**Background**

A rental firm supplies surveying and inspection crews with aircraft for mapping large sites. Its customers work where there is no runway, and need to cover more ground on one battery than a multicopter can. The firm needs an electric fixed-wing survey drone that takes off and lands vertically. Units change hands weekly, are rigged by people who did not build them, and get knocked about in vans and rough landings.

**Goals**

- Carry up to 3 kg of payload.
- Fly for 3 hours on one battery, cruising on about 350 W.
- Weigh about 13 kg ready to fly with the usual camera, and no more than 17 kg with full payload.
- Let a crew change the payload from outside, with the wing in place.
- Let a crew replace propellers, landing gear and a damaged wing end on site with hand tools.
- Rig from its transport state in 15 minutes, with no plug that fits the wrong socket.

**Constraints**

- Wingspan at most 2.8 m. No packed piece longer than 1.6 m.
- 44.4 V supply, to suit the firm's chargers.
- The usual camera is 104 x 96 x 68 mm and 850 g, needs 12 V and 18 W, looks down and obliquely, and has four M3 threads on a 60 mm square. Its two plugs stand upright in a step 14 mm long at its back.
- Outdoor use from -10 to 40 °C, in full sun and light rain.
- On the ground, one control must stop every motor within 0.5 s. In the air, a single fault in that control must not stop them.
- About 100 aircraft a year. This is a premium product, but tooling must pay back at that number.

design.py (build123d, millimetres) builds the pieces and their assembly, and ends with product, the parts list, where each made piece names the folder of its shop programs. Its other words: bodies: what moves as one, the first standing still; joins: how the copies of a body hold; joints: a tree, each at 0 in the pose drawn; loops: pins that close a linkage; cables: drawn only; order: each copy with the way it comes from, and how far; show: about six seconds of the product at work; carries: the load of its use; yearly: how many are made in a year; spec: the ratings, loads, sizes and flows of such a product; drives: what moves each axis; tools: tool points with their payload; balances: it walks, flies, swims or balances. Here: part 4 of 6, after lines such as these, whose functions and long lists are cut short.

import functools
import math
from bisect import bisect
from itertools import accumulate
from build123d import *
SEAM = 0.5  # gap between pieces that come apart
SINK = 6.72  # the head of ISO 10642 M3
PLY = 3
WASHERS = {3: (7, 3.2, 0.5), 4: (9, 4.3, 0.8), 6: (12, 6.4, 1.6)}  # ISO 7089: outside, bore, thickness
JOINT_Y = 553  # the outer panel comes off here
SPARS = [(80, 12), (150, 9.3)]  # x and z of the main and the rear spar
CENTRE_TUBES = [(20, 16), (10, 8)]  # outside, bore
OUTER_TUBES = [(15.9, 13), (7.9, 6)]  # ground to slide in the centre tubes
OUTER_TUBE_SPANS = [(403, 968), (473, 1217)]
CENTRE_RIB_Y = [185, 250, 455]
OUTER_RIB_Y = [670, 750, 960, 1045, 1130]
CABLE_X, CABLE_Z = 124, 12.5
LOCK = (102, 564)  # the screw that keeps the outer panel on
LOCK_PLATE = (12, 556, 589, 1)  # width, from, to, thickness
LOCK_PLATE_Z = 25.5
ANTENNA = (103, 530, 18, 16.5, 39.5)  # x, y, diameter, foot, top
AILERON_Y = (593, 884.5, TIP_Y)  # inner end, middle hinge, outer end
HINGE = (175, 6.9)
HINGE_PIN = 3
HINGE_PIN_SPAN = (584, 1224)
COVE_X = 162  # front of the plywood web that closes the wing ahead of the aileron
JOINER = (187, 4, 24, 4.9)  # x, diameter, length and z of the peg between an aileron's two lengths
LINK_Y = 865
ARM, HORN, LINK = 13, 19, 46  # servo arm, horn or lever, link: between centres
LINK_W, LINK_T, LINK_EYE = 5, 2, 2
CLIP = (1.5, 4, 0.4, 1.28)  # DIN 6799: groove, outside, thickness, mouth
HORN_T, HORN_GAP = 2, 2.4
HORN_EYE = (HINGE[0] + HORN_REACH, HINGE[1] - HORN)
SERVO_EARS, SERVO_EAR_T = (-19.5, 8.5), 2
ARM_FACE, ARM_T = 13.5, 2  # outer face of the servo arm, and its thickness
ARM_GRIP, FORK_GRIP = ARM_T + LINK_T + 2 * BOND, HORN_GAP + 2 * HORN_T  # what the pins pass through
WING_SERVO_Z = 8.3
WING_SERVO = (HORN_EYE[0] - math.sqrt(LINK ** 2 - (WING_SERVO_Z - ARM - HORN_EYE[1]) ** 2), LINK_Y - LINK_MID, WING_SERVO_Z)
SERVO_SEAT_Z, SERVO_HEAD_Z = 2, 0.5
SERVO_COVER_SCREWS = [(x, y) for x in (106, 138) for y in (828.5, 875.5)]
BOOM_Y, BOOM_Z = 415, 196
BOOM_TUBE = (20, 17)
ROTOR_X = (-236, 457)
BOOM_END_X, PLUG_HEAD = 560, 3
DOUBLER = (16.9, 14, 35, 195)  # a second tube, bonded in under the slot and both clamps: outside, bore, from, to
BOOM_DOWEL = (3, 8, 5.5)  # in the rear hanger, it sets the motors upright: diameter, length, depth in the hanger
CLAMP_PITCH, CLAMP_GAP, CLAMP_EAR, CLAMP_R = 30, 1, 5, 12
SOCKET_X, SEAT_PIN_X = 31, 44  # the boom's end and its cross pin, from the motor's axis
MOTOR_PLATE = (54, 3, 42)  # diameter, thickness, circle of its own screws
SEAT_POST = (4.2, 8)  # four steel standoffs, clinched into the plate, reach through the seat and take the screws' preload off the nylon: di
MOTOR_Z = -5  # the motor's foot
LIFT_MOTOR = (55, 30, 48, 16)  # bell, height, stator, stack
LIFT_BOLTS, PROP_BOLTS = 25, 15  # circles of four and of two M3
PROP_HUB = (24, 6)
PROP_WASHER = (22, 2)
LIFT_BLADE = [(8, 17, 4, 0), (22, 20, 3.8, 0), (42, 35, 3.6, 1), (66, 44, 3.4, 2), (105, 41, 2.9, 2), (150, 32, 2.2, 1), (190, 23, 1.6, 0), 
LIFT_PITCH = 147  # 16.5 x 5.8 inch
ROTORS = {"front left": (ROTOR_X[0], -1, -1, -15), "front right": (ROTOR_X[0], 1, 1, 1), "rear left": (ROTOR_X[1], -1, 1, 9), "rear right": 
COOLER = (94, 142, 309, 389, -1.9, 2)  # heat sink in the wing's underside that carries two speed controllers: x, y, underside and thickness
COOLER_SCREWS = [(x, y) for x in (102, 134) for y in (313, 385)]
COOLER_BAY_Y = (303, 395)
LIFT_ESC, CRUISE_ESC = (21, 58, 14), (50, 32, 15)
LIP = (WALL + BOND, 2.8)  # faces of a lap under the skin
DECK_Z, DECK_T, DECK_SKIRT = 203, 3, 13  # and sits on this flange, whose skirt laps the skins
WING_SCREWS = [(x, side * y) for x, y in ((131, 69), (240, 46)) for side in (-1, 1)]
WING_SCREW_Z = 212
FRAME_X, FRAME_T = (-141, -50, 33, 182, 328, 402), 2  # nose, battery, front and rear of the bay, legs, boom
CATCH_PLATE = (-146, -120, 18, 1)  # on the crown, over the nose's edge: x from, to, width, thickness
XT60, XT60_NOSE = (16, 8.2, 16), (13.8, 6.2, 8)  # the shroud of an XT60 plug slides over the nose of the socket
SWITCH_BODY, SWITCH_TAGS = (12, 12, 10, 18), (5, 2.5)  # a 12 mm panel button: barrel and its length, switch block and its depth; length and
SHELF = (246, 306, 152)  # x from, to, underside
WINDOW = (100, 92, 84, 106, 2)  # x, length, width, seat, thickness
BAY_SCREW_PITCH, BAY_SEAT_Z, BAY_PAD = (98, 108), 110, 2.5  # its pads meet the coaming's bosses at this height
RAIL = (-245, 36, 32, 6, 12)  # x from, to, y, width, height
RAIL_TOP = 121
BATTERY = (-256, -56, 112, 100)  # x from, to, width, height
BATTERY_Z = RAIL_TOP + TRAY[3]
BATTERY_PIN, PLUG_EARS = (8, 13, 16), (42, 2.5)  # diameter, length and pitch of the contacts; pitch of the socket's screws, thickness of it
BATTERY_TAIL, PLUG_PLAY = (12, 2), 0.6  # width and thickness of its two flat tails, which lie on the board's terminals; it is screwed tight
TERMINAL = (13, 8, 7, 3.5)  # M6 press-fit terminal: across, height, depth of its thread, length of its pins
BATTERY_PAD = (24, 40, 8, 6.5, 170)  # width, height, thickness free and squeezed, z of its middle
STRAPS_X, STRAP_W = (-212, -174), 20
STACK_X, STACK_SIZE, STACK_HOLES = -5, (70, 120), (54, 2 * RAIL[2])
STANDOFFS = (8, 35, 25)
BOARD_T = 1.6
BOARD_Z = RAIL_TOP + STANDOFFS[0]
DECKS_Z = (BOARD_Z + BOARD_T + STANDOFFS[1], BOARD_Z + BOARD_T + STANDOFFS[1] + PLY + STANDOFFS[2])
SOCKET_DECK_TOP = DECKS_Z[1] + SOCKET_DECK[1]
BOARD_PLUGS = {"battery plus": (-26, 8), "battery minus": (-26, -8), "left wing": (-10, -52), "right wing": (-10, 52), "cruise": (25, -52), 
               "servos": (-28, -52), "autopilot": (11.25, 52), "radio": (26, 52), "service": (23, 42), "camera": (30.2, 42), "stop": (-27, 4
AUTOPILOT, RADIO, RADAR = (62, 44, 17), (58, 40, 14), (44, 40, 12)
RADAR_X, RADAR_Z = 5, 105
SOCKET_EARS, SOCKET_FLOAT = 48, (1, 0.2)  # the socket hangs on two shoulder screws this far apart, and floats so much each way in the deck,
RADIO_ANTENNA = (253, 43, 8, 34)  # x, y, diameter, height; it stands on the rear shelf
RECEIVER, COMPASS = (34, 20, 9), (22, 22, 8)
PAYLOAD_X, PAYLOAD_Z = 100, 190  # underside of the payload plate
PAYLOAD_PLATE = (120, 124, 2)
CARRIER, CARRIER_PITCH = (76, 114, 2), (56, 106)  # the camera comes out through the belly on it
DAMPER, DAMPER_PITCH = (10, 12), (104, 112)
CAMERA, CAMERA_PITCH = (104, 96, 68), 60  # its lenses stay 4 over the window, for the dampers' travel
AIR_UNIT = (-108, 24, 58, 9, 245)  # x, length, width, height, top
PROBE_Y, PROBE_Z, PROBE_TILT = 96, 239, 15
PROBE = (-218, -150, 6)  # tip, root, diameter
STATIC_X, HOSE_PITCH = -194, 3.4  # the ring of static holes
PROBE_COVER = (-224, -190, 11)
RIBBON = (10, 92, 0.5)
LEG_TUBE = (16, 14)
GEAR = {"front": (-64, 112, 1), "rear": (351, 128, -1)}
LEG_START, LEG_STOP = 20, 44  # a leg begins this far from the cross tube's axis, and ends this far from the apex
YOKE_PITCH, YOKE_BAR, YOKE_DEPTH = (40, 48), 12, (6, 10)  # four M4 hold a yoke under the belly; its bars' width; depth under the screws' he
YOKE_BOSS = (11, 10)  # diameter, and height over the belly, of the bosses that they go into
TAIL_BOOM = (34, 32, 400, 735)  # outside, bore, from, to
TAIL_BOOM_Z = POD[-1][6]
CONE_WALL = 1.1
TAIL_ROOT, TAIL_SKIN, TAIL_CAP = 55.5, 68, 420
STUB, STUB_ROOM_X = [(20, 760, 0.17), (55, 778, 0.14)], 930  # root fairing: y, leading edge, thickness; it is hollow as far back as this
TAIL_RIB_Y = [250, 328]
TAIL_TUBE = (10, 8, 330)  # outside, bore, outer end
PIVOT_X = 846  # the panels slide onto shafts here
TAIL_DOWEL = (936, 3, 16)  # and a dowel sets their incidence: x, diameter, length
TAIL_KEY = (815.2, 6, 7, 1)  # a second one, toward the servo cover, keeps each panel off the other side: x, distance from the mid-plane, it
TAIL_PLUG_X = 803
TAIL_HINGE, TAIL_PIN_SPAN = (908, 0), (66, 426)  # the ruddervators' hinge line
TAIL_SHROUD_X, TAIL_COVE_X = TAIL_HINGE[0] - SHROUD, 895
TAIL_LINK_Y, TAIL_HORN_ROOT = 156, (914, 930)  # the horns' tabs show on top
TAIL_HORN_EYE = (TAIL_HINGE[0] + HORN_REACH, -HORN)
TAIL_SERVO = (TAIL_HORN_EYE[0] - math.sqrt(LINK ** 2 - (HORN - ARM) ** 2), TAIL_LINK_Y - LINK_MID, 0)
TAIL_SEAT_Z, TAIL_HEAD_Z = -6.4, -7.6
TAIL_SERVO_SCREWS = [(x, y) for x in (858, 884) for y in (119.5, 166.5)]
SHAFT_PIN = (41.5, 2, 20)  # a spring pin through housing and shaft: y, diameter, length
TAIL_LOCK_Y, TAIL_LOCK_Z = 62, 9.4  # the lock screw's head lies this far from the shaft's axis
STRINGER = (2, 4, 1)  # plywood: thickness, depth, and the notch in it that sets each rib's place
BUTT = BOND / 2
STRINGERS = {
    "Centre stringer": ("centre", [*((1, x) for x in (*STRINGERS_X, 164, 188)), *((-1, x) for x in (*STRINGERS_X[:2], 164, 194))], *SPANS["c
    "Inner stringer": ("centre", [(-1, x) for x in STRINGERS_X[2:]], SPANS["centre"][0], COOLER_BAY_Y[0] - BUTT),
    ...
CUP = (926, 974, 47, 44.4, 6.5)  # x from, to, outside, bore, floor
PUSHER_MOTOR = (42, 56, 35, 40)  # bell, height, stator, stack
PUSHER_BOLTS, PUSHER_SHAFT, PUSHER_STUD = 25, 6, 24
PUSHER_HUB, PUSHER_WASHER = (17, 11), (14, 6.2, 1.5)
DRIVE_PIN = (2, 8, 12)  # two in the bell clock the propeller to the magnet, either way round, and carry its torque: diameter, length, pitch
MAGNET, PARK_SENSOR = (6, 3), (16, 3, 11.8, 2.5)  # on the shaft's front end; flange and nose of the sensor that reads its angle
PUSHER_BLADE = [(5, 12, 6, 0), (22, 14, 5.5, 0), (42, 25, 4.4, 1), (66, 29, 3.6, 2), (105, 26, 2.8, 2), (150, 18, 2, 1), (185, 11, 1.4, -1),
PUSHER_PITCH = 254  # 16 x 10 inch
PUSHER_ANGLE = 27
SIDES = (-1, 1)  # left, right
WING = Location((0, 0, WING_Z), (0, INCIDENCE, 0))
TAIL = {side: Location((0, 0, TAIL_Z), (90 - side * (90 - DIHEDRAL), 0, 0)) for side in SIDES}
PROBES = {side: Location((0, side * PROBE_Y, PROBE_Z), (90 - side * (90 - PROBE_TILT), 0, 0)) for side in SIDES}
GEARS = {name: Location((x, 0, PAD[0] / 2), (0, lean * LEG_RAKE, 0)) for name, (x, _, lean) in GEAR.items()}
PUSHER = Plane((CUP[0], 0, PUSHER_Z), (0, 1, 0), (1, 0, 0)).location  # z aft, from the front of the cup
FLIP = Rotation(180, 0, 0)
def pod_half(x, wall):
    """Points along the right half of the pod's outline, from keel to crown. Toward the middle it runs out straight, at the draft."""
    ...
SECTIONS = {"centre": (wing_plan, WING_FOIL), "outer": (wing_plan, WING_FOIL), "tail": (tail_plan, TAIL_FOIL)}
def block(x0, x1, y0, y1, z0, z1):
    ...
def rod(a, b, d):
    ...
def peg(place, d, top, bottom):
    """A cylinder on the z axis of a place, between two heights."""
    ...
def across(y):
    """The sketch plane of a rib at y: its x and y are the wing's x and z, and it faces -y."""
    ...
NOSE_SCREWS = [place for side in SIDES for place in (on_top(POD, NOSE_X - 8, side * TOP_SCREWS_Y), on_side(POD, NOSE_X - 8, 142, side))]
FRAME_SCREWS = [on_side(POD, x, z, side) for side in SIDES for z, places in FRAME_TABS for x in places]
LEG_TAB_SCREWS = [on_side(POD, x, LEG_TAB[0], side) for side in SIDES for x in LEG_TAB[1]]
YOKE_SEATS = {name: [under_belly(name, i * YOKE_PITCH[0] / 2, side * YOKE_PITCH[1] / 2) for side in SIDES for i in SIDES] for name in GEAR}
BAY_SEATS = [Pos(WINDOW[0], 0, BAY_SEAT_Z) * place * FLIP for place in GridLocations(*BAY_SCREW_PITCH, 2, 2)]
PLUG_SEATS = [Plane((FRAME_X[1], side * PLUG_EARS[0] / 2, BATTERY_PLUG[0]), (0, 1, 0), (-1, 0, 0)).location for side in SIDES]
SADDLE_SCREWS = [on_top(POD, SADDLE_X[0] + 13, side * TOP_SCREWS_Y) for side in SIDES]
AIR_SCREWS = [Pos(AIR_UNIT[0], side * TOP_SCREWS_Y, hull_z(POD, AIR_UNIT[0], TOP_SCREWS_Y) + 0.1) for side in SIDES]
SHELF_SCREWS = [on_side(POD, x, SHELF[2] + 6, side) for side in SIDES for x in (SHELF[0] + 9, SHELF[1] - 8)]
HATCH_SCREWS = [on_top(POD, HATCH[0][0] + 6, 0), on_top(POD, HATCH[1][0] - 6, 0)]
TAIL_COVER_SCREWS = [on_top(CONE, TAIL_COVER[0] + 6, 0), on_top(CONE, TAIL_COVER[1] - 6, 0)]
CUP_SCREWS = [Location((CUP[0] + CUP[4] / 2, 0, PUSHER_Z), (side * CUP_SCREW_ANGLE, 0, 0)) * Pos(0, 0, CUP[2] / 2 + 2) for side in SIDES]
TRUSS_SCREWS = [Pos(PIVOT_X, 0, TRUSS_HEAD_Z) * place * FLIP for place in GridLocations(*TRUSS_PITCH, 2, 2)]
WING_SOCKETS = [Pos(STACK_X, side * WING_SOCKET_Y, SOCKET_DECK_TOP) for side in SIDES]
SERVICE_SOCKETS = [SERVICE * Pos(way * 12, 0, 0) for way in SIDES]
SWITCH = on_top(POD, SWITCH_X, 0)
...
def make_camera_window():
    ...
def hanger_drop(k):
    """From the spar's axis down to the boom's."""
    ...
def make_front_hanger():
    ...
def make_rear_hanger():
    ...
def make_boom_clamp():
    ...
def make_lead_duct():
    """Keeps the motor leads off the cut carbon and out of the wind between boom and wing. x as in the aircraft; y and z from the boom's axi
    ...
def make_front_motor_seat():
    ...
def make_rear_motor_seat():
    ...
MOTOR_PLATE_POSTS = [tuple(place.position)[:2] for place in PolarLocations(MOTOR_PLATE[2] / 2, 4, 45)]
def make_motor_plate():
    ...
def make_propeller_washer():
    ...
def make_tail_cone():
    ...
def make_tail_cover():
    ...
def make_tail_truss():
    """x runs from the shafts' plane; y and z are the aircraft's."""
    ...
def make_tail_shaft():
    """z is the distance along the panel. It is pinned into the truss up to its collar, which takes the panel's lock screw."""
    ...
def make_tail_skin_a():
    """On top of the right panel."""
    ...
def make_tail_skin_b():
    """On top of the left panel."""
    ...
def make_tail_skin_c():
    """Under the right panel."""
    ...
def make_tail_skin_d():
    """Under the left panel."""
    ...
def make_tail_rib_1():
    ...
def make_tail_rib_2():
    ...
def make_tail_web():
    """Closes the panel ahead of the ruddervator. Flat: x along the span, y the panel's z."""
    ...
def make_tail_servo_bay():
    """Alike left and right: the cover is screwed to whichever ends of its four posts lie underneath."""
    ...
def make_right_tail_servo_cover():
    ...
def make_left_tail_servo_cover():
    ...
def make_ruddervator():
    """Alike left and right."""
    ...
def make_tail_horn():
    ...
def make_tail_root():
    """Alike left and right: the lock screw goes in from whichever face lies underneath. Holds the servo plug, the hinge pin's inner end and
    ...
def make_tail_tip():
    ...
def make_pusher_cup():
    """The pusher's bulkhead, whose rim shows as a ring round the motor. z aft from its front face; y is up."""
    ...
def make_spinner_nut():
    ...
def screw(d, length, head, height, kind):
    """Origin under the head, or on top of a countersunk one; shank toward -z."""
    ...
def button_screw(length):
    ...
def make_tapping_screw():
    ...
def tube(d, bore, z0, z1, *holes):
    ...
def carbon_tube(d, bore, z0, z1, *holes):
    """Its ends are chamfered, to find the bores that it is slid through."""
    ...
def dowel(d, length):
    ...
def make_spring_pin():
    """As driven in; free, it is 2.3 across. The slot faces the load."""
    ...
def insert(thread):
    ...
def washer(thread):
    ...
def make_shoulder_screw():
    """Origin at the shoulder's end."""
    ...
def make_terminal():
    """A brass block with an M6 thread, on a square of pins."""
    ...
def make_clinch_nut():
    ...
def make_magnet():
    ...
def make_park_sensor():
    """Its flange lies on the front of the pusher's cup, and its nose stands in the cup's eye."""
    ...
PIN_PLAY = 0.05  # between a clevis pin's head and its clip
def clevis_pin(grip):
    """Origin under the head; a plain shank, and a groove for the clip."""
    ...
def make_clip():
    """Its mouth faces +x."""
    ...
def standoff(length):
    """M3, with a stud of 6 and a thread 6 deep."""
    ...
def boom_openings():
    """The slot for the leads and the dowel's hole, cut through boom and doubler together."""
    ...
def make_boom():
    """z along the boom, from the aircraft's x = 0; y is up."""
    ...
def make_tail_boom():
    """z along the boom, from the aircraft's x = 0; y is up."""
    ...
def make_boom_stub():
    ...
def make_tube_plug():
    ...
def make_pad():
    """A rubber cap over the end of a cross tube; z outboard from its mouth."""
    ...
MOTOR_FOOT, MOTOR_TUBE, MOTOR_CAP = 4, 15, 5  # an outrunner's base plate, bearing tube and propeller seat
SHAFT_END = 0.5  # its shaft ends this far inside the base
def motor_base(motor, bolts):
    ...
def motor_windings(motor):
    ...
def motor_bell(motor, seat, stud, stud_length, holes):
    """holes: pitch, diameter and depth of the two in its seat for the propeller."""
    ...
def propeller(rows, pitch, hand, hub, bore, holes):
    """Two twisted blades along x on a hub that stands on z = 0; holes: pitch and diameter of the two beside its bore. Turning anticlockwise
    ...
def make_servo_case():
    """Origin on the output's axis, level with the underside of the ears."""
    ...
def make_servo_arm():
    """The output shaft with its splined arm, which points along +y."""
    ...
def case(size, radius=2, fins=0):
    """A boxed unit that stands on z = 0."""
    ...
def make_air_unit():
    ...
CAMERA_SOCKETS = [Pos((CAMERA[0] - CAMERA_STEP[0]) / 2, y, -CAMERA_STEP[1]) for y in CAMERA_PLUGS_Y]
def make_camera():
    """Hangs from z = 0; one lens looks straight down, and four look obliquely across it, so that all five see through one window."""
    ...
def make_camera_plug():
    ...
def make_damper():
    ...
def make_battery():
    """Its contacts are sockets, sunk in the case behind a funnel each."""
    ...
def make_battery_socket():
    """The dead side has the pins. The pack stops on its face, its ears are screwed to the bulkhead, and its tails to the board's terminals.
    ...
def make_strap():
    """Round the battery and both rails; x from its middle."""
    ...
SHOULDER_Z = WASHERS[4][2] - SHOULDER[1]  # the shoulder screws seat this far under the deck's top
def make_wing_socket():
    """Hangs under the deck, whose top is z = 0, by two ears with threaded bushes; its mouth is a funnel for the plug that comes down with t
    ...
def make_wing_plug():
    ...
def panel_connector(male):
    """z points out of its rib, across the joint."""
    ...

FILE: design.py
def xt60(male):
    """The supply comes in on pins and the 12 V go out on sockets, so that no lead fits the wrong one."""
    with BuildPart() as body:
        add(block(-XT60[0] / 2, XT60[0] / 2, -XT60[1] / 2, XT60[1] / 2, -XT60[2], 0))
        chamfer(body.edges().filter_by(Axis.Z).group_by(Axis.X)[-1], 2)
        length, width, deep = XT60_NOSE
        contacts = [peg(Pos(side * 3.6, 0), 3.5, -0.5 * male, -deep) for side in SIDES]
        nose = rounded(-length / 2 - BUTT * male, length / 2 + BUTT * male, -width / 2 - BUTT * male, width / 2 + BUTT * male, 2.4)
        extrude(nose if male else rounded(-10, 10, -6, 6, 1).cut(nose).face(), amount=deep, dir=(0, 0, -1), mode=Mode.SUBTRACT)
        add(contacts, mode=Mode.ADD if male else Mode.SUBTRACT)
    return body.part


def make_arming_switch():
    """Two tags for each pole and two for the lamp."""
    (barrel, thread, d, deep), (tag, pitch) = SWITCH_BODY, SWITCH_TAGS
    with BuildPart() as body:
        add([peg(Pos(), 18, 2.5, 0), peg(Pos(), barrel, 0, -thread), peg(Pos(), d, 0, -deep)])
        chamfer(body.edges().group_by(Axis.Z)[-1], 1)
        add(peg(Pos(), 8, 2.5, -2), mode=Mode.SUBTRACT)
        with Locations((0, 0, -deep - tag / 2)), GridLocations(2 * pitch, pitch, 2, 3):
            Box(1.6, 0.5, tag)
    return body.part


def make_panel_nut():
    """M12 x 0.75, 14 across flats."""
    with BuildPart() as nut:
        with BuildSketch(Plane.XZ):
            Polygon((6.15, 0), (8.12, 0), (8.12, 1.27), (6.86, 2), (6.15, 2), (6, 1.85), (6, 0.15), align=None)
        revolve(axis=Axis.Z)
        with BuildSketch():
            RegularPolygon(7, 6, major_radius=False)
        extrude(amount=2, mode=Mode.INTERSECT)
    return nut.part


def make_probe():
    tip_x, root, d = PROBE
    with BuildPart() as probe:
        add(rod((tip_x, 0, 0), (root, 0, 0), d))
        fillet(probe.edges().group_by(Axis.X)[0], 1.8)
        add(rod((tip_x, 0, 0), (root, 0, 0), 2), mode=Mode.SUBTRACT)
        add([Rotation(turn, 0, 0) * peg(Pos(STATIC_X, 0), 0.8, d, d / 2 - 1) for turn in (45, 135, 225, 315)], mode=Mode.SUBTRACT)  # into the outer passage
    return probe.part


def make_probe_cover():
    x0, x1, d = PROBE_COVER
    with BuildPart() as cover:
        add(rod((x0, 0, 0), (x1, 0, 0), d))
        fillet(cover.edges().group_by(Axis.X)[0], 2.5)
        add([rod((x0 - 2, 0, 0), (x0, 0, 0), 4), rod((x0 - 4, 0, 0), (x0 - 1, 0, 0), 5.2)])  # the ribbon's eye is pushed over this knob
        add(rod((PROBE[0], 0, 0), (x1, 0, 0), PROBE[2] - 0.4), mode=Mode.SUBTRACT)  # stretched on
    return cover.part


# ================================================================ where the copies stand
def facing(origin, z, x=(1, 0, 0)):
    return Plane(origin, x, z).location


def along_y(x, y, z, side):
    """z outboard on that side, from y."""
    return facing((x, side * y, z), (0, side, 0))


def wing_rib_at(y, side):
    return WING * across(side * y + PLY / 2).location


def level_x(y, z):
    """z along the aircraft's x, y up."""
    return facing((0, y, z), (1, 0, 0), (0, 1, 0))


def link_between(frame, start, end, y):
    """A link in the plane y of a frame, from one eye (x, z) to the other."""
    return frame * facing((start[0], y - LINK_T / 2, start[1]), (0, 1, 0), (end[0] - start[0], 0, end[1] - start[1]))


NAME = {-1: "left", 1: "right"}
COPY = {-1: 1, 1: 2}  # of a pair, the left copy is the first
SEATS = [Pos(x, side * BOOM_Y, BOOM_Z) for x, side, _, _ in ROTORS.values()]
MOTORS = [seat * Pos(0, 0, MOTOR_Z) for seat in SEATS]
BELLS = [motor * Rotation(0, 0, angle) for motor, (_, _, _, angle) in zip(MOTORS, ROTORS.values())]
PROPS = [bell * Pos(0, 0, LIFT_MOTOR[1]) for bell in BELLS]
MOTOR_FEET = [motor * Rotation(0, 0, 45) for motor in MOTORS]
MOTOR_SCREWS = [foot * Pos(0, 0, -MOTOR_PLATE[1]) * place * FLIP for foot in MOTOR_FEET for place in PolarLocations(LIFT_BOLTS / 2, 4)]
SEAT_POSTS = [motor * Pos(*place) * FLIP for motor in MOTORS for place in MOTOR_PLATE_POSTS]
SEAT_WASHERS = [post * Pos(0, 0, SEAT_POST[1]) for post in SEAT_POSTS]
SEAT_SCREWS = [washer * Pos(0, 0, WASHERS[3][2]) for washer in SEAT_WASHERS]
PROP_SCREWS = [prop * Pos(way * PROP_BOLTS / 2, 0, PROP_HUB[1] + PROP_WASHER[1]) for prop in PROPS for way in SIDES]
SEAT_PINS = [facing((x, side * BOOM_Y - 12, BOOM_Z), (0, 1, 0)) for side in SIDES for x in (ROTOR_X[0] + SEAT_PIN_X, ROTOR_X[1] - SEAT_PIN_X, ROTOR_X[1] + SEAT_PIN_X)]
CLAMPS = [Pos(point.X, side * BOOM_Y, point.Z - hanger_drop(k)) for side in SIDES for k, point in enumerate(SPAR_POINTS)]
CLAMP_SCREWS = [clamp * Pos(0, way * CLAMP_PITCH / 2, -CLAMP_GAP / 2 - CLAMP_EAR) * FLIP for clamp in CLAMPS for way in SIDES]
BOOM_DOWELS = [clamp * Pos(0, 0, BOOM_TUBE[0] / 2 + BOOM_DOWEL[2]) * FLIP for clamp in CLAMPS[1::2]]
COOLERS = [WING * Pos(sum(COOLER[:2]) / 2, side * sum(COOLER[2:4]) / 2, COOLER[4]) for side in SIDES]
COOLER_SCREW_PLACES = [WING * Pos(x, side * y, COOLER[4]) * FLIP for side in SIDES for x, y in COOLER_SCREWS]
ESC_X = [sum(COOLER[:2]) / 2 + way * (LIFT_ESC[0] + 1) / 2 for way in SIDES]
COVER_SCREW_PLACES = [*(WING * Pos(x, side * y, SERVO_HEAD_Z) * FLIP for side in SIDES for x, y in SERVO_COVER_SCREWS),
                      *(TAIL[side] * facing((x, y, side * TAIL_HEAD_Z), (0, 0, -side)) for side in SIDES for x, y in TAIL_SERVO_SCREWS)]
# servos 1 and 2 move the ailerons, 3 and 4 the ruddervators
SERVOS = [*(WING * along_y(*WING_SERVO, side) for side in SIDES), *(TAIL[side] * facing(TAIL_SERVO, (0, 1, 0), (-1, 0, 0)) for side in SIDES)]
ARMS = [servo * Rotation(0, 0, 90 - 90 * turn) for servo, turn in zip(SERVOS, SIDES + SIDES[::-1])]
EAR_SCREWS = [servo * Pos(x, 0, SERVO_EAR_T) for servo in SERVOS for x in SERVO_EARS]
LINKS = [*(link_between(WING, (WING_SERVO[0], WING_SERVO_Z - ARM), HORN_EYE, side * LINK_Y) for side in SIDES),
         *(link_between(TAIL[side], (TAIL_SERVO[0], -side * ARM), (TAIL_HORN_EYE[0], -side * HORN), TAIL_LINK_Y) for side in SIDES)]
ARM_PINS = [arm * Pos(0, ARM, ARM_FACE - ARM_T + ARM_GRIP) for arm in ARMS]
HORN_PINS = [*(WING * along_y(HORN_EYE[0], LINK_Y + FORK_GRIP / 2, HORN_EYE[1], side) for side in SIDES),
             *(TAIL[side] * along_y(TAIL_HORN_EYE[0], TAIL_LINK_Y + FORK_GRIP / 2, -side * HORN, 1) for side in SIDES)]
CLIPS = [pin * Pos(0, 0, -grip - PIN_PLAY - CLIP[2]) for pins, grip in ((ARM_PINS, ARM_GRIP), (HORN_PINS, FORK_GRIP)) for pin in pins]
SHAFTS = [TAIL[side] * facing((PIVOT_X, 0, 0), (0, 1, 0), (-side, 0, 0)) for side in SIDES]  # z along the panel, y toward its upper face
TAIL_LOCKS = [shaft * facing((0, -TAIL_LOCK_Z, TAIL_LOCK_Y), (0, -1, 0)) for shaft in SHAFTS]
TAIL_DOWELS = [TAIL[side] * along_y(x, TAIL_ROOT - TAIL_DOWEL[2] / 2, z, 1) for side in SIDES for x, z in ((TAIL_DOWEL[0], 0), (TAIL_KEY[0], -side * TAIL_KEY[1]))]
PANEL_SOCKETS = [*(WING * along_y(CABLE_X, JOINT_Y, CABLE_Z, side) for side in SIDES), *(TAIL[side] * along_y(TAIL_PLUG_X, STUB[1][0], 0, 1) for side in SIDES)]
PANEL_PLUGS = [socket * Pos(0, 0, SEAM) * FLIP for socket in PANEL_SOCKETS]
PUSHER_FOOT = PUSHER * Pos(0, 0, CUP[4]) * Rotation(0, 0, 45)
PUSHER_BELL = PUSHER * Pos(0, 0, CUP[4]) * Rotation(0, 0, PUSHER_ANGLE)
DRIVE_PINS = [PUSHER_BELL * Pos(way * DRIVE_PIN[2] / 2, 0, PUSHER_MOTOR[1] - DRIVE_PIN[1] / 2) for way in SIDES]
PUSHER_SCREWS = [PUSHER * place * FLIP for place in PolarLocations(PUSHER_BOLTS / 2, 4, 45)]
LEGS = [leg_place(name, side) for name in GEAR for side in SIDES]
FEET = [GEARS[name] * Pos(0, side * GEAR[name][1], 0) * Rotation(0, 0, 90 - 90 * side) for name in GEAR for side in SIDES]
PADS = [foot * facing((0, 2, 0), (0, 1, 0)) for foot in FEET]
YOKE_SCREWS = [seat * Pos(0, 0, YOKE_DEPTH[0]) for seats in YOKE_SEATS.values() for seat in seats]
YOKE_INSERTS = [seat * Pos(0, 0, -YOKE_BOSS[1]) * FLIP for seats in YOKE_SEATS.values() for seat in seats]
WINDOW_SCREWS = [seat * Pos(0, 0, BAY_PAD) for seat in BAY_SEATS]
SOCKET_SCREWS = [seat * Pos(0, 0, PLUG_EARS[1]) for seat in PLUG_SEATS]
SHELL_INSERTS = [*(place * Pos(0, 0, -LIP[0] - 0.2) for place in NOSE_SCREWS + SADDLE_SCREWS), *DAMPERS]
CONE_INSERTS = [place * Pos(0, 0, -CONE_WALL - 0.45) for place in TAIL_COVER_SCREWS]
LOCK_SCREWS = [WING * Pos(LOCK[0], side * LOCK[1], LOCK_PLATE_Z + LOCK_PLATE[3]) for side in SIDES]
PAYLOAD_TOP = PAYLOAD_Z + PAYLOAD_PLATE[2]
CAMERA_SCREWS = [Pos(PAYLOAD_X, 0, PAYLOAD_Z) * place for place in GridLocations(CAMERA_PITCH, CAMERA_PITCH, 2, 2)]
CAMERA_PLUGS = [Pos(PAYLOAD_X, 0, PAYLOAD_Z - CARRIER[2]) * socket for socket in CAMERA_SOCKETS]
CARRIER_NUTS = [Pos(PAYLOAD_X, 0, PAYLOAD_TOP) * place for place in GridLocations(*CARRIER_PITCH, 2, 2)]
CARRIER_SCREWS = [nut * Pos(0, 0, -PAYLOAD_PLATE[2] - CARRIER[2]) * FLIP for nut in CARRIER_NUTS]
SHELF_X, SHELF_TOP = sum(SHELF[:2]) / 2, SHELF[2] + 2
TERMINALS = [Pos(STACK_X, 0, BOARD_Z + BOARD_T) * Pos(*BOARD_PLUGS[name]) for name in ("battery plus", "battery minus")]
TERMINAL_WASHERS = [place * Pos(0, 0, TERMINAL[1] + BATTERY_TAIL[1]) for place in TERMINALS]
FLOAT_WASHERS = [socket * Pos(way * SOCKET_EARS / 2, 0, 0) for socket in WING_SOCKETS for way in SIDES]
COMPASS_PLACE = Pos(FRAME_X[5] - 14, 0, 207)


def on_seam(x):
    """On the ridge where the pod's halves meet."""
    ahead, behind = (pod_half(x + way, 0)[-1] for way in SIDES)
    return facing((ahead + behind) / 2, (ahead.Z - behind.Z, 0, 2), behind - ahead) * Pos(0, 0, 0.05)


def stringer_places(name):
    """Those of the left side, then those of the right."""
    (kind, runs, y0, y1), places = STRINGERS[name], []
    for hand in SIDES:
        frame, span = (TAIL[hand], 1) if kind == "tail" else (WING, hand)
        for side, x in runs:
            point, out, _ = stringer_line(kind, side, x, y0, y1)
            aside = Vector(out.Y, 0, -out.X) * span
            places.append(frame * facing(Vector(point.X, 0, point.Y) - aside * STRINGER[0] / 2, aside, (0, span, 0)))
    return places


CHORD_PLANE = Pos(0, 0, -STRINGER[0] / 2)

if __name__ == "__main__":
    m3 = {length: button_screw(length) for length in (6, 8, 10)}
    cap_m3, cap_m4 = screw(3, 12, 5.5, 3, "cap"), screw(4, 16, 7, 4, "cap")
    tapping, insert_m3, insert_m4 = make_tapping_screw(), insert(3), insert(4)
    blades = {hand: propeller(LIFT_BLADE, LIFT_PITCH, hand, PROP_HUB, 4, (PROP_BOLTS, 3.1)) for hand in SIDES}
    copies = lambda piece, places: [place * piece for place in places]
    both_sides = lambda piece, place: [place(side) * piece for side in SIDES]
    stringers = lambda name: copies(make_stringer(name), stringer_places(name))

    assembly = Compound(children=[
        # pod
        Location() * make_wing_deck(),  # Wing deck-1
        Location() * make_left_front_skin(),  # Left front skin-1
        Location() * make_right_front_skin(),  # Right front skin-1
        Location() * make_left_rear_skin(),  # Left rear skin-1
        Location() * make_right_rear_skin(),  # Right rear skin-1
        Location() * make_nose_frame(),  # Nose frame-1
        Location() * make_probe_arch(),  # Probe arch-1
        Location() * make_battery_bulkhead(),  # Battery bulkhead-1
        Location() * make_front_bay_frame(),  # Front bay frame-1
        Location() * make_rear_bay_frame(),  # Rear bay frame-1
        Location() * make_left_damper_ledge(),  # Left damper ledge-1
        Location() * make_right_damper_ledge(),  # Right damper ledge-1
        Location() * make_radar_seat(),  # Radar seat-1
        Location() * make_window_frame(),  # Window frame-1
        Location() * make_belly_coaming(),  # Belly coaming-1
        *copies(insert_m3, BAY_SEATS),  # Window insert
        *copies(m3[8], WINDOW_SCREWS),  # Window screw
        Location() * make_saddle_lip(),  # Saddle lip-1
        Location() * make_leg_frame(),  # Leg frame-1
        Location() * make_boom_frame(),  # Boom frame-1
        Location() * make_boom_sleeve(),  # Boom sleeve-1
        Location() * make_hatch_ledge(),  # Hatch ledge-1
        Location() * make_switch_well(),  # Switch well-1
        Location() * make_left_nose_skin(),  # Left nose skin-1
        Location() * make_right_nose_skin(),  # Right nose skin-1
        Location() * make_nose_strip(),  # Nose strip-1
        on_seam(sum(CATCH_PLATE[:2]) / 2) * make_nose_catch_plate(),  # Nose catch plate-1
        Location() * make_hatch(),  # Hatch-1
        *copies(m3[6], NOSE_SCREWS),  # Nose screw
        *copies(tapping, FRAME_SCREWS + LEG_TAB_SCREWS),  # Frame screw
        *copies(tapping, HATCH_SCREWS),  # Hatch screw
        *copies(insert_m3, SHELL_INSERTS),  # Shell insert
        *copies(insert_m4, [Pos(*place, DECK_Z) for place in WING_SCREWS]),  # Wing insert
        Location() * make_left_inlet_grille(),  # Left inlet grille-1
        Location() * make_right_inlet_grille(),  # Right inlet grille-1
        Location() * make_service_panel(),  # Service panel-1
        SERVICE_SOCKETS[0] * xt60(True),  # Supply inlet-1
        SERVICE_SOCKETS[1] * xt60(False),  # Service socket-1
        SWITCH * Pos(0, 0, -1) * make_arming_switch(),  # Arming switch-1
        SWITCH * Pos(0, 0, -1) * tube(8, 0, -2, 3),  # Arming button-1
        SWITCH * Pos(0, 0, -3) * FLIP * make_panel_nut(),  # Switch nut-1
        Pos(WINDOW[0], 0, WINDOW[3]) * make_camera_window(),  # Camera window-1
        *copies(make_probe_pylon(), PROBES.values()),  # Probe pylon
        *copies(make_probe(), PROBES.values()),  # Pitot probe
        *copies(make_probe_cover(), PROBES.values()),  # Probe cover
        *both_sides(make_ribbon(), lambda side: Pos(PROBE_COVER[0] - RIBBON[2], 0, 0) * level_x(side * PROBE_Y, PROBE_Z)),  # Ribbon
        # legs
        GEARS["front"] * make_front_leg_yoke(),  # Front leg yoke-1
        GEARS["rear"] * make_rear_leg_yoke(),  # Rear leg yoke-1
        *copies(cap_m4, YOKE_SCREWS),  # Yoke screw
        *copies(insert_m4, YOKE_INSERTS),  # Yoke insert
        *copies(tube(*LEG_TUBE, LEG_START, LEG_START + leg_length("front")), LEGS[:2]),  # Front leg
        *copies(tube(*LEG_TUBE, LEG_START, LEG_START + leg_length("rear")), LEGS[2:]),  # Rear leg
        *copies(make_foot(), FEET),  # Foot
        GEARS["front"] * facing((0, 0, 0), (0, 1, 0)) * tube(*LEG_TUBE, -GEAR["front"][1] - 12, GEAR["front"][1] + 12),  # Front cross tube-1
        GEARS["rear"] * facing((0, 0, 0), (0, 1, 0)) * tube(*LEG_TUBE, -GEAR["rear"][1] - 12, GEAR["rear"][1] + 12),  # Rear cross tube-1
        *copies(make_pad(), PADS),  # Foot pad
        # battery
        *both_sides(make_rail(), lambda side: Pos(0, side * RAIL[2], RAIL_TOP)),  # Rail
        Pos(0, 0, RAIL_TOP) * make_battery_tray(),  # Battery tray-1
        *copies(m3[8], [Pos(*place, BATTERY_Z - TRAY_SINK[1]) for place in TRAY_SCREWS]),  # Tray screw
        Location() * make_battery(),  # Battery-1
        Location() * make_battery_socket(),  # Battery socket-1
        *copies(m3[6], SOCKET_SCREWS),  # Socket screw
        *copies(insert_m3, PLUG_SEATS),  # Socket insert
        Pos(BATTERY[0] - BATTERY_PAD[3], 0, 0) * level_x(0, BATTERY_PAD[4]) * make_battery_pad(),  # Battery pad-1
        *copies(make_strap(), [Pos(x, 0, 0) for x in STRAPS_X]),  # Battery strap
        # avionics
        Pos(RADAR_X, 0, RADAR_Z) * case(RADAR),  # Landing radar-1
        *copies(standoff(STANDOFFS[0]), [Pos(*place, RAIL_TOP) for place in STACK]),  # Board standoff
        Pos(STACK_X, 0, BOARD_Z) * make_power_board(),  # Power board-1
        *copies(make_terminal(), TERMINALS),  # Battery terminal
        *copies(washer(6), TERMINAL_WASHERS),  # Terminal washer
        *copies(screw(6, 10, 10.5, 3.3, "button"), [place * Pos(0, 0, WASHERS[6][2]) for place in TERMINAL_WASHERS]),  # Terminal screw
        *copies(standoff(STANDOFFS[1]), [Pos(*place, BOARD_Z + BOARD_T) for place in STACK]),  # Lower standoff
        Pos(STACK_X, 0, DECKS_Z[0]) * make_deck(),  # Avionics deck-1
        Pos(STACK_X, 0, DECKS_Z[0] + PLY) * case(AUTOPILOT, 4),  # Autopilot-1
        *copies(standoff(STANDOFFS[2]), [Pos(*place, DECKS_Z[0] + PLY) for place in STACK]),  # Upper standoff
        Pos(STACK_X, 0, DECKS_Z[1]) * make_socket_deck(),  # Socket deck-1
        *copies(m3[6], [Pos(*place, SOCKET_DECK_TOP) for place in STACK]),  # Deck screw
        Pos(STACK_X, 0, SOCKET_DECK_TOP) * case(RADIO, fins=9),  # Radio and satellite receiver-1
        *copies(make_wing_socket(), WING_SOCKETS),  # Wing socket
        *copies(washer(4), FLOAT_WASHERS),  # Float washer
        *copies(make_shoulder_screw(), [place * Pos(0, 0, SHOULDER_Z) for place in FLOAT_WASHERS]),  # Float screw
        *copies(make_wing_plug(), WING_SOCKETS),  # Wing plug
        Pos(AIR_UNIT[0], 0, AIR_UNIT[4]) * make_air_unit(),  # Air data unit-1
        *copies(m3[10], AIR_SCREWS),  # Air unit screw
        Location() * make_rear_shelf(),  # Rear shelf-1
        *copies(tapping, SHELF_SCREWS),  # Shelf screw
        Pos(SHELF_X, -12, SHELF_TOP) * case(CRUISE_ESC, fins=7),  # Cruise speed controller-1
        Pos(SHELF_X, 24, SHELF_TOP) * case(RECEIVER),  # Control receiver-1
        Pos(*RADIO_ANTENNA[:2], SHELF_TOP) * dowel(*RADIO_ANTENNA[2:]),  # Radio antenna-1
        COMPASS_PLACE * case(COMPASS, 5),  # Compass-1
        # payload
        *copies(make_damper(), DAMPERS),  # Damper
        Pos(PAYLOAD_X, 0, PAYLOAD_Z) * make_payload_plate(),  # Payload plate-1
        *copies(m3[6], [place * Pos(0, 0, DAMPER[1] + PAYLOAD_PLATE[2]) for place in DAMPERS]),  # Damper screw
        *copies(make_clinch_nut(), CARRIER_NUTS),  # Carrier nut
        Pos(PAYLOAD_X, 0, PAYLOAD_Z - CARRIER[2]) * make_camera_carrier(),  # Camera carrier-1
        *copies(m3[6], CARRIER_SCREWS),  # Carrier screw
        Pos(PAYLOAD_X, 0, PAYLOAD_Z - CARRIER[2]) * make_camera(),  # Survey camera-1
        *copies(m3[6], CAMERA_SCREWS),  # Camera screw
        *copies(make_camera_plug(), CAMERA_PLUGS),  # Camera plug
        Pos(CAMERA_PLUGS[0].position.X, 0, CAMERA_PLUGS[0].position.Z) * make_camera_plug_holder(),  # Camera plug holder-1
        # centre wing
        Location() * make_saddle(),  # Saddle-1
        *copies(cap_m4, [Pos(*place, WING_SCREW_Z) for place in WING_SCREWS]),  # Wing screw
        *copies(m3[6], SADDLE_SCREWS),  # Saddle screw
        WING * along_y(SPARS[0][0], 0, SPARS[0][1], 1) * carbon_tube(*CENTRE_TUBES[0], -JOINT_Y, JOINT_Y),  # Centre main spar-1
        WING * along_y(SPARS[1][0], 0, SPARS[1][1], 1) * carbon_tube(*CENTRE_TUBES[1], -JOINT_Y, JOINT_Y),  # Centre rear spar-1
        *copies(make_centre_rib(), [wing_rib_at(y, side) for side in SIDES for y in CENTRE_RIB_Y]),  # Centre rib
        *both_sides(make_controller_bay(), lambda side: WING * Pos(0, side * sum(COOLER_BAY_Y) / 2, 0)),  # Controller bay
        *stringers("Centre stringer"),  # Centre stringer
        *stringers("Inner stringer"),  # Inner stringer
        *stringers("Boom stringer"),  # Boom stringer
        *copies(make_leading_edge("centre"), [WING * FLIP * CHORD_PLANE, WING * CHORD_PLANE]),  # Centre leading edge
        *copies(make_cooling_plate(), COOLERS),  # Cooling plate
        *copies(tapping, COOLER_SCREW_PLACES),  # Cooling plate screw
        *copies(case(LIFT_ESC), [WING * Pos(x, side * sum(COOLER[2:4]) / 2, sum(COOLER[4:])) for side in SIDES for x in ESC_X]),  # Lift speed controller
        *both_sides(make_front_hanger(), lambda side: Pos(SPAR_POINTS[0]) * Pos(0, side * BOOM_Y, 0)),  # Front hanger
        *both_sides(make_rear_hanger(), lambda side: Pos(SPAR_POINTS[1]) * Pos(0, side * BOOM_Y, 0)),  # Rear hanger
        WING * make_left_end_rib(),  # Left end rib-1
        WING * make_right_end_rib(),  # Right end rib-1
        *both_sides(insert_m3, lambda side: WING * Pos(LOCK[0], side * LOCK[1], LOCK_PLATE_Z)),  # Lock insert
        *both_sides(tube(ANTENNA[2], 0, *ANTENNA[3:]), lambda side: WING * Pos(ANTENNA[0], side * ANTENNA[1], 0)),  # Satellite antenna
        *both_sides(make_blister(), lambda side: WING * Pos(0, side * ANTENNA[1], 0)),  # Blister
        *copies(panel_connector(False), PANEL_SOCKETS),  # Panel socket
        WING * make_left_centre_upper_skin(),  # Left centre upper skin-1
        WING * make_left_centre_lower_skin(),  # Left centre lower skin-1
        WING * make_right_centre_upper_skin(),  # Right centre upper skin-1
        WING * make_right_centre_lower_skin(),  # Right centre lower skin-1
        # outer panels
        WING * make_left_root_rib(),  # Left root rib-1
        WING * make_right_root_rib(),  # Right root rib-1
        *copies(panel_connector(True), PANEL_PLUGS),  # Panel plug
        *both_sides(make_lock_plate(), lambda side: WING * Pos(LOCK[0], side * LOCK[1], LOCK_PLATE_Z) * Rotation(0, 0, 90 - 90 * side)),  # Lock plate
        *copies(m3[10], LOCK_SCREWS),  # Lock screw
        *both_sides(carbon_tube(*OUTER_TUBES[0], *OUTER_TUBE_SPANS[0]), lambda side: WING * along_y(SPARS[0][0], 0, SPARS[0][1], side)),  # Outer main spar

        *both_sides(carbon_tube(*OUTER_TUBES[1], *OUTER_TUBE_SPANS[1]), lambda side: WING * along_y(SPARS[1][0], 0, SPARS[1][1], side)),  # Outer rear spar
        *both_sides(make_outer_rib_1(), lambda side: wing_rib_at(OUTER_RIB_Y[0], side)),  # Outer rib A
        *both_sides(make_outer_rib_2(), lambda side: wing_rib_at(OUTER_RIB_Y[1], side)),  # Outer rib B
        *both_sides(make_outer_rib_3(), lambda side: wing_rib_at(OUTER_RIB_Y[2], side)),  # Outer rib C
        *both_sides(make_outer_rib_4(), lambda side: wing_rib_at(OUTER_RIB_Y[3], side)),  # Outer rib D
        *both_sides(make_outer_rib_5(), lambda side: wing_rib_at(OUTER_RIB_Y[4], side)),  # Outer rib E
        *both_sides(make_aileron_web(), lambda side: WING * facing((COVE_X + PLY * (side < 0), 0, 0), (side, 0, 0), (0, side, 0))),  # Aileron web
        *stringers("Outer stringer A"),  # Outer stringer A
        *stringers("Outer stringer B"),  # Outer stringer B
        *stringers("Outer stringer C"),  # Outer stringer C
        *stringers("Outer stringer D"),  # Outer stringer D
        *stringers("Outer stringer E"),  # Outer stringer E
        *stringers("Outer stringer F"),  # Outer stringer F
        *stringers("Outer stringer G"),  # Outer stringer G
        *stringers("Outer stringer H"),  # Outer stringer H
        *stringers("Outer stringer I"),  # Outer stringer I
        *stringers("Outer stringer J"),  # Outer stringer J
        *stringers("Outer stringer K"),  # Outer stringer K
        *stringers("Outer stringer L"),  # Outer stringer L
        *copies(make_leading_edge("outer"), [WING * FLIP * CHORD_PLANE, WING * CHORD_PLANE]),  # Outer leading edge
        WING * make_left_servo_bay(),  # Left servo bay-1
        WING * make_right_servo_bay(),  # Right servo bay-1
        WING * make_left_servo_cover(),  # Left servo cover-1
        WING * make_right_servo_cover(),  # Right servo cover-1
        *copies(tapping, COVER_SCREW_PLACES),  # Servo cover screw
        WING * make_left_outer_upper_skin(),  # Left outer upper skin-1
        WING * make_left_outer_lower_skin(),  # Left outer lower skin-1
        WING * make_right_outer_upper_skin(),  # Right outer upper skin-1
        WING * make_right_outer_lower_skin(),  # Right outer lower skin-1
        WING * make_left_wing_tip(),  # Left wing tip-1
        WING * make_right_wing_tip(),  # Right wing tip-1
        # ailerons
        WING * make_left_inner_aileron(),  # Left inner aileron-1
        WING * make_left_outer_aileron(),  # Left outer aileron-1
        WING * make_right_inner_aileron(),  # Right inner aileron-1
        WING * make_right_outer_aileron(),  # Right outer aileron-1
        *both_sides(tube(JOINER[1], 0, -JOINER[2] / 2, JOINER[2] / 2), lambda side: WING * along_y(JOINER[0], AILERON_Y[1], JOINER[3], side)),  # Aileron peg
        *copies(make_horn(), [WING * across(side * y + HORN_T / 2).location for side in SIDES for y in fork(LINK_Y)]),  # Horn
        *both_sides(tube(HINGE_PIN, 0, *HINGE_PIN_SPAN), lambda side: WING * along_y(HINGE[0], 0, HINGE[1], side)),  # Hinge pin
        # servos and links
        *copies(make_servo_case(), SERVOS),  # Servo case
        *copies(make_servo_arm(), ARMS),  # Servo arm
        *copies(tapping, EAR_SCREWS),  # Servo screw
        *copies(make_link(), LINKS),  # Link
        *copies(clevis_pin(ARM_GRIP), ARM_PINS),  # Arm pin
        *copies(clevis_pin(FORK_GRIP), HORN_PINS),  # Horn pin
        *copies(make_clip(), CLIPS),  # Pin clip
        # lift booms
        *both_sides(make_boom(), lambda side: level_x(side * BOOM_Y, BOOM_Z)),  # Lift boom
        *both_sides(carbon_tube(*DOUBLER, *boom_openings()), lambda side: level_x(side * BOOM_Y, BOOM_Z)),  # Boom doubler
        *copies(dowel(*BOOM_DOWEL[:2]), BOOM_DOWELS),  # Boom dowel
        *both_sides(make_boom_stub(), lambda side: level_x(side * BOOM_Y, BOOM_Z)),  # Boom stub
        *both_sides(make_tube_plug(), lambda side: Pos(BOOM_END_X - PLUG_HEAD, 0, 0) * level_x(side * BOOM_Y, BOOM_Z)),  # Boom plug
        *both_sides(make_lead_duct(), lambda side: Pos(0, side * BOOM_Y, BOOM_Z)),  # Lead duct
        *copies(make_boom_clamp(), CLAMPS),  # Boom clamp
        *copies(cap_m3, CLAMP_SCREWS),  # Clamp screw
        *copies(make_front_motor_seat(), SEATS[:2]),  # Front motor seat
        *copies(make_rear_motor_seat(), SEATS[2:]),  # Rear motor seat
        *copies(dowel(3, 24), SEAT_PINS),  # Seat pin
        *copies(make_motor_plate(), [motor * Pos(0, 0, -MOTOR_PLATE[1]) for motor in MOTORS]),  # Motor plate
        *copies(tube(SEAT_POST[0], 3, 0, SEAT_POST[1]), SEAT_POSTS),  # Seat standoff
        *copies(washer(3), SEAT_WASHERS),  # Seat washer
        *copies(m3[6], SEAT_SCREWS),  # Seat screw
        *copies(m3[6], MOTOR_SCREWS),  # Motor screw
        *copies(motor_base(LIFT_MOTOR, LIFT_BOLTS), MOTOR_FEET),  # Lift motor base
        *copies(motor_windings(LIFT_MOTOR), MOTOR_FEET),  # Lift motor windings
        *copies(motor_bell(LIFT_MOTOR, 21, 4, 5, (PROP_BOLTS, 3, MOTOR_CAP - 0.3)), BELLS),  # Lift motor bell
        *copies(blades[-1], [PROPS[0], PROPS[3]]),  # Clockwise propeller
        *copies(blades[1], [PROPS[1], PROPS[2]]),  # Anticlockwise propeller
        *copies(make_propeller_washer(), [prop * Pos(0, 0, PROP_HUB[1]) for prop in PROPS]),  # Propeller washer
        *copies(cap_m3, PROP_SCREWS),  # Propeller screw
        # tail
        level_x(0, TAIL_BOOM_Z) * make_tail_boom(),  # Tail boom-1
        Location() * make_tail_cone(),  # Tail cone-1
        Location() * make_tail_cover(),  # Tail cover-1
        *copies(insert_m3, CONE_INSERTS),  # Cone insert
        *copies(m3[6], TAIL_COVER_SCREWS),  # Tail cover screw
        Pos(PIVOT_X, 0, 0) * make_tail_truss(),  # Tail truss-1
        *copies(m3[10], TRUSS_SCREWS),  # Truss screw
        *copies(make_tail_shaft(), SHAFTS),  # Tail shaft
        *copies(make_spring_pin(), [shaft * facing((-SHAFT_PIN[2] / 2, 0, SHAFT_PIN[0]), (1, 0, 0), (0, 1, 0)) for shaft in SHAFTS]),  # Shaft pin
        *copies(make_tail_root(), TAIL.values()),  # Tail root
        *copies(dowel(*TAIL_DOWEL[1:]), TAIL_DOWELS),  # Tail dowel
        *copies(carbon_tube(*TAIL_TUBE[:2], TAIL_SKIN, TAIL_TUBE[2]), SHAFTS),  # Tail spar
        *copies(screw(3, 12, SINK, (SINK - 3) / 2, "countersunk"), TAIL_LOCKS),  # Tail lock screw
        *copies(make_tail_rib_1(), [frame * across(TAIL_RIB_Y[0] + PLY / 2).location for frame in TAIL.values()]),  # Tail rib A
        *copies(make_tail_rib_2(), [frame * across(TAIL_RIB_Y[1] + PLY / 2).location for frame in TAIL.values()]),  # Tail rib B
        *copies(make_tail_servo_bay(), TAIL.values()),  # Tail servo bay
        TAIL[-1] * make_left_tail_servo_cover(),  # Left tail servo cover-1
        TAIL[1] * make_right_tail_servo_cover(),  # Right tail servo cover-1
        *both_sides(make_tail_web(), lambda side: TAIL[side] * facing((TAIL_COVE_X, 0, 0), (1, 0, 0), (0, 1, 0))),  # Tail web
        *stringers("Tail stringer A"),  # Tail stringer A
        *stringers("Tail stringer B"),  # Tail stringer B
        *both_sides(make_leading_edge("tail"), lambda side: TAIL[side] * CHORD_PLANE),  # Tail leading edge
        TAIL[1] * make_tail_skin_a(),  # Tail skin A-1
        TAIL[-1] * make_tail_skin_b(),  # Tail skin B-1
        TAIL[1] * make_tail_skin_c(),  # Tail skin C-1
        TAIL[-1] * make_tail_skin_d(),  # Tail skin D-1
        *copies(make_tail_tip(), TAIL.values()),  # Tail tip
        *copies(make_ruddervator(), TAIL.values()),  # Ruddervator
        *copies(make_tail_horn(), [TAIL[side] * facing((0, y + side * HORN_T / 2, 0), (0, -side, 0)) for side in SIDES for y in fork(TAIL_LINK_Y)]),  # Tail horn
        *both_sides(tube(HINGE_PIN, 0, *TAIL_PIN_SPAN), lambda side: TAIL[side] * along_y(TAIL_HINGE[0], 0, TAIL_HINGE[1], 1)),  # Tail hinge pin
        # pusher
        PUSHER * make_pusher_cup(),  # Pusher cup-1
        *copies(m3[6], CUP_SCREWS),  # Cup screw
        *copies(m3[10], PUSHER_SCREWS),  # Pusher motor screw
        PUSHER_FOOT * motor_base(PUSHER_MOTOR, PUSHER_BOLTS),  # Pusher motor base-1
        PUSHER_FOOT * motor_windings(PUSHER_MOTOR),  # Pusher motor windings-1
        PUSHER_BELL * motor_bell(PUSHER_MOTOR, 16, PUSHER_SHAFT, PUSHER_STUD, (DRIVE_PIN[2], DRIVE_PIN[0], DRIVE_PIN[1] / 2)),  # Pusher motor bell-1
        *copies(dowel(*DRIVE_PIN[:2]), DRIVE_PINS),  # Drive pin
        PUSHER_BELL * Pos(0, 0, SHAFT_END - MAGNET[1]) * make_magnet(),  # Pusher magnet-1
        PUSHER * make_park_sensor(),  # Pusher angle sensor-1
        PUSHER_BELL * Pos(0, 0, PUSHER_MOTOR[1] + PUSHER_HUB[1]) * FLIP * propeller(PUSHER_BLADE, PUSHER_PITCH, -1, PUSHER_HUB, PUSHER_SHAFT + 0.05, (DRIVE_PIN[2], DRIVE_PIN[0] + 0.1)),  # Pusher propeller-1
        PUSHER_BELL * Pos(0, 0, PUSHER_MOTOR[1] + PUSHER_HUB[1]) * tube(*PUSHER_WASHER[:2], 0, PUSHER_WASHER[2]),  # Pusher washer-1
        PUSHER_BELL * Pos(0, 0, PUSHER_MOTOR[1] + PUSHER_HUB[1] + PUSHER_WASHER[2]) * make_spinner_nut(),  # Spinner nut-1
    ])


# ================================================================ pieces
GREY, BLACK, NYLON = "#bfc3c9 paint", "black paint", "white plastic"


def made(name, material, finish, **more):
    return {name: {"folder": name.lower().replace(" ", "_"), "material": material, "finish": finish, **more}}


def handed(name, material, finish):
    return {**made("Left " + name, material, finish), **made("Right " + name, material, finish)}


def unit(name, material, finish, grams, **more):
    return {"bought": name, "material": material, "finish": finish, "grams": grams, **more}


def carbon(d, bore, length):
    """Roll-wrapped carbon tube or pultruded rod, bought cut and drilled; 1.55 g/cm3."""
    name = f"carbon fibre tube {d} x {bore} x {length:g}" if bore else f"carbon fibre rod {d} x {length:g}"
    return unit(name, "carbon fibre", "black plastic", round(math.pi / 4 * (d * d - bore * bore) * length * 0.00155, 1))


def thread(d, start, end, male=False):
    return {"male": male, "d": d, "pitch": {3: 0.5, 6: 1, 12: 0.75}[d], "from": list(start), "to": list(end)}


def foot_threads(bolts):
    return [thread(3, place.position, place.position + Vector(0, 0, MOTOR_FOOT)) for place in PolarLocations(bolts / 2, 4)]


def standoff_unit(length):
    return unit(f"male-female hexagon standoff M3 x {length} + 6, 5.5 across flats, brass", "brass", "brass", round(0.223 * length, 2),
                threads=[thread(3, (0, 0, -0.75), (0, 0, -6), True), thread(3, (0, 0, length), (0, 0, length - 6))])


AL, AL_SHEET, AL_HARD = "aluminium 6061-T6", "aluminium 5052-H32", "aluminium 7075-T6"
LIFT_UNIT = "brushless outrunner motor 4816, 260 KV, 44.4 V, 950 W continuous, with two ball bearings"
PUSHER_UNIT = "brushless outrunner motor 3540, 230 KV, 44.4 V, 1070 W continuous, with two ball bearings and two 2 mm pin holes in its propeller seat"
SERVO_UNIT = "digital servo 23 x 12 x 27, steel gears 300:1, magnetic encoder, 7.4 V, 0.75 N m"
WING_CONNECTOR = "blind-mate drawer connector pair for a floating mount, 10 of travel with 5 of wipe: 2 poles of 120 A, 5 signals, 1 coaxial"
STOP_UNIT = "sealed latching push button 12 mm, lit, arming and stop, 2 poles, 50 V 0.5 A"
# Every machine screw has a nylon locking patch, which unlike liquid thread lock crazes neither ASA nor PC; the size names leave it out
STANDARD = {
    "ISO7380 M3x6": ["Nose screw", "Saddle screw", "Damper screw", "Camera screw", "Carrier screw", "Socket screw", "Deck screw", "Motor screw", "Seat screw", "Tail cover screw", "Cup screw"],
    "ISO7380 M3x8": ["Tray screw", "Window screw"],
    "ISO7380 M3x10": ["Air unit screw", "Lock screw", "Truss screw", "Pusher motor screw"],
    "ISO7380 M6x10": ["Terminal screw"],
    "ISO10642 M3x12": ["Tail lock screw"],
    "ISO4762 M3x12": ["Clamp screw", "Propeller screw"],
    "ISO4762 M4x16": ["Wing screw", "Yoke screw"],
    "TAPPING 2.2x6.5": ["Frame screw", "Hatch screw", "Shelf screw", "Cooling plate screw", "Servo cover screw", "Servo screw"],
    "INSERT M3x4": ["Shell insert", "Lock insert", "Cone insert", "Window insert", "Socket insert"],
    "INSERT M4x6": ["Wing insert", "Yoke insert"],
    "CLINCH M3": ["Carrier nut"],
    "STANDOFF M3x8": ["Seat standoff"],
    "ISO7089 M3": ["Seat washer"],
    "ISO7089 M4": ["Float washer"],
    "ISO7089 M6": ["Terminal washer"],
    "ISO2338 2x8": ["Drive pin"],
    "ISO2338 3x8": ["Boom dowel"],
    "ISO2338 3x16": ["Tail dowel"],
    "ISO2338 3x24": ["Seat pin"],
    "DIN6799 1.5": ["Pin clip"],
    "MAGNET 6x3": ["Pusher magnet"],  # magnetised across its diameter
}
pieces = {name: {"bought": size} for size, names in STANDARD.items() for name in names}
for name in ("Probe arch", "Hatch", "Window frame", "Saddle", "Probe pylon", "Blister", "Tail root", "Tail tip", "Ruddervator"):
    pieces |= made(name, "PA12", GREY)
for name in ("Left inlet grille", "Right inlet grille", "Service panel", "Foot", "Front leg yoke", "Rear leg yoke", "Front motor seat", "Rear motor seat", "Lead duct", "Tail cone", "Tail cover", "Camera plug holder"):
    pieces |= made(name, "PA12", BLACK)
for name in ("Wing deck", "Nose frame", "Battery bulkhead", "Front bay frame", "Rear bay frame", "Left damper ledge", "Right damper ledge", "Radar seat", "Belly coaming", "Saddle lip",
             "Leg frame", "Boom frame", "Boom sleeve", "Switch well", "Hatch ledge", "Nose strip", "Rear shelf", "Controller bay", "Tail servo bay"):
    pieces |= made(name, "PA12", NYLON)
for name in ("Centre rib", *(f"Outer rib {k}" for k in "ABCDE"), "Aileron web", "Tail rib A", "Tail rib B", "Tail web", "Avionics deck",
             *STRINGERS, *(f"{kind.title()} leading edge" for kind in SECTIONS)):
    pieces |= made(name, "plywood", "plywood")
for name in ("nose skin", "front skin", "rear skin", "centre upper skin", "centre lower skin", "outer upper skin", "outer lower skin"):
    pieces |= handed(name, "ASA", GREY)
for name in ("wing tip", "inner aileron", "outer aileron", "servo cover", "tail servo cover", "root rib"):
    pieces |= handed(name, "PA12", GREY)
for letter in "ABCD":
    pieces |= made(f"Tail skin {letter}", "ASA", GREY)
pieces |= {
    **handed("end rib", "PA12", NYLON), **handed("servo bay", "PA12", NYLON),
    **made("Battery pad", "foam", "black foam"), **made("Nose catch plate", AL_SHEET, "aluminium"), **made("Camera carrier", AL_SHEET, "black anodised"),
    **made("Camera window", "acrylic", "clear"), **made("Battery tray", "PC", "black plastic"), **made("Ribbon", "fabric", "#a01e1e fabric"),
    **made("Power board", "FR4", "green"), **made("Socket deck", AL_SHEET, "black anodised"),
    **made("Rail", AL, "aluminium"), **made("Payload plate", AL_SHEET, "black anodised"), **made("Cooling plate", "aluminium 6063-T6", "black anodised"),
    **made("Lock plate", AL_SHEET, "aluminium"), **made("Horn", AL_SHEET, "aluminium"), **made("Tail horn", AL_SHEET, "aluminium"), **made("Link", AL_HARD, "aluminium"),
    **made("Front hanger", AL, "black anodised"), **made("Rear hanger", AL, "black anodised"), **made("Boom clamp", AL, "black anodised"),
    **made("Motor plate", AL, "black anodised"), **made("Propeller washer", AL, "aluminium"),
    **made("Tail truss", AL_HARD, "aluminium"), **made("Tail shaft", AL_HARD, "aluminium"),
    **made("Pusher cup", AL, "aluminium"), **made("Spinner nut", AL, "#1f7fc4 anodised"),
    "Centre main spar": carbon(*CENTRE_TUBES[0], 2 * JOINT_Y), "Centre rear spar": carbon(*CENTRE_TUBES[1], 2 * JOINT_Y),
    "Outer main spar": carbon(*OUTER_TUBES[0], OUTER_TUBE_SPANS[0][1] - OUTER_TUBE_SPANS[0][0]), "Outer rear spar": carbon(*OUTER_TUBES[1], OUTER_TUBE_SPANS[1][1] - OUTER_TUBE_SPANS[1][0]),
    "Lift boom": carbon(*BOOM_TUBE, ROTOR_X[1] - ROTOR_X[0] - 2 * SOCKET_X), "Boom stub": carbon(*BOOM_TUBE, BOOM_END_X - PLUG_HEAD - ROTOR_X[1] - SOCKET_X),
    "Tail boom": carbon(*TAIL_BOOM[:2], TAIL_BOOM[3] - TAIL_BOOM[2]), "Tail spar": carbon(*TAIL_TUBE[:2], TAIL_TUBE[2] - TAIL_SKIN),
    "Hinge pin": carbon(HINGE_PIN, 0, HINGE_PIN_SPAN[1] - HINGE_PIN_SPAN[0]), "Aileron peg": carbon(JOINER[1], 0, JOINER[2]),
    "Tail hinge pin": carbon(HINGE_PIN, 0, TAIL_PIN_SPAN[1] - TAIL_PIN_SPAN[0]), "Boom doubler": carbon(*DOUBLER[:2], DOUBLER[3] - DOUBLER[2]),
    **{f"{name.title()} leg": carbon(*LEG_TUBE, leg_length(name)) for name in GEAR}, **{f"{name.title()} cross tube": carbon(*LEG_TUBE, 2 * GEAR[name][1] + 24) for name in GEAR},
    "Foot pad": unit("rubber end cap for tube dia. 16", "rubber EPDM", "dark grey rubber", 6),
    "Boom plug": unit("barbed tube end plug for tube dia. 20 x 1-2", "LDPE", "black plastic", 1.5),
    "Arm pin": unit("clevis pin 2 x 6, plain shank h11, grooved for a DIN 6799 clip", "stainless steel", "stainless steel", 0.2),
    "Horn pin": unit("clevis pin 2 x 8, plain shank h11, grooved for a DIN 6799 clip", "stainless steel", "stainless steel", 0.25),
    "Shaft pin": unit("slotted spring pin ISO 8752 2 x 20, heavy duty, 2.82 kN", "stainless spring steel", "stainless steel", 0.3),
    "Pusher washer": unit("copper washer 6.2 x 14 x 1.5", "copper", "copper", 1.7),
    "Pusher angle sensor": unit("magnetic angle sensor, on-axis, 12 bit, potted, 5 V", "PA6", "black plastic", 2),
    **{name: standoff_unit(length) for name, length in zip(("Board standoff", "Lower standoff", "Upper standoff"), STANDOFFS)},
    "Lift motor base": unit(LIFT_UNIT, "aluminium 7075", "black anodised", 38, threads=foot_threads(LIFT_BOLTS)),
    "Lift motor windings": unit(LIFT_UNIT, "copper on silicon steel", "copper", 122),
    "Lift motor bell": unit(LIFT_UNIT, "aluminium and steel", "black anodised", 95,
                            threads=[thread(3, (way * PROP_BOLTS / 2, 0, LIFT_MOTOR[1]), (way * PROP_BOLTS / 2, 0, LIFT_MOTOR[1] - MOTOR_CAP + 0.3)) for way in SIDES]),
    "Pusher motor base": unit(PUSHER_UNIT, "aluminium 7075", "black anodised", 31, threads=foot_threads(PUSHER_BOLTS)),
    "Pusher motor windings": unit(PUSHER_UNIT, "copper on silicon steel", "copper", 165),
    "Pusher motor bell": unit(PUSHER_UNIT, "aluminium and steel", "#1c2a6e anodised", 114,
                              threads=[thread(6, (0, 0, PUSHER_MOTOR[1] + PUSHER_HUB[1] - 2), (0, 0, PUSHER_MOTOR[1] + PUSHER_STUD), True)]),
    "Clockwise propeller": unit("carbon propeller 16.5 x 5.8 inch, clockwise", "carbon fibre", "#37383c plastic", 28),
    "Anticlockwise propeller": unit("carbon propeller 16.5 x 5.8 inch, anticlockwise", "carbon fibre", "#37383c plastic", 28),
    "Pusher propeller": unit("carbon pusher propeller 16 x 10 inch, bore 6, two 2 mm drive holes 12 apart", "carbon fibre", "#232325 plastic", 26),
    "Lift speed controller": unit("brushless speed controller 60 A, 12S, 44.4 V", "aluminium", "black anodised", 48),
    "Cruise speed controller": unit("brushless speed controller 60 A, 12S, 44.4 V, with angle sensor input and propeller parking", "aluminium", "black anodised", 55),
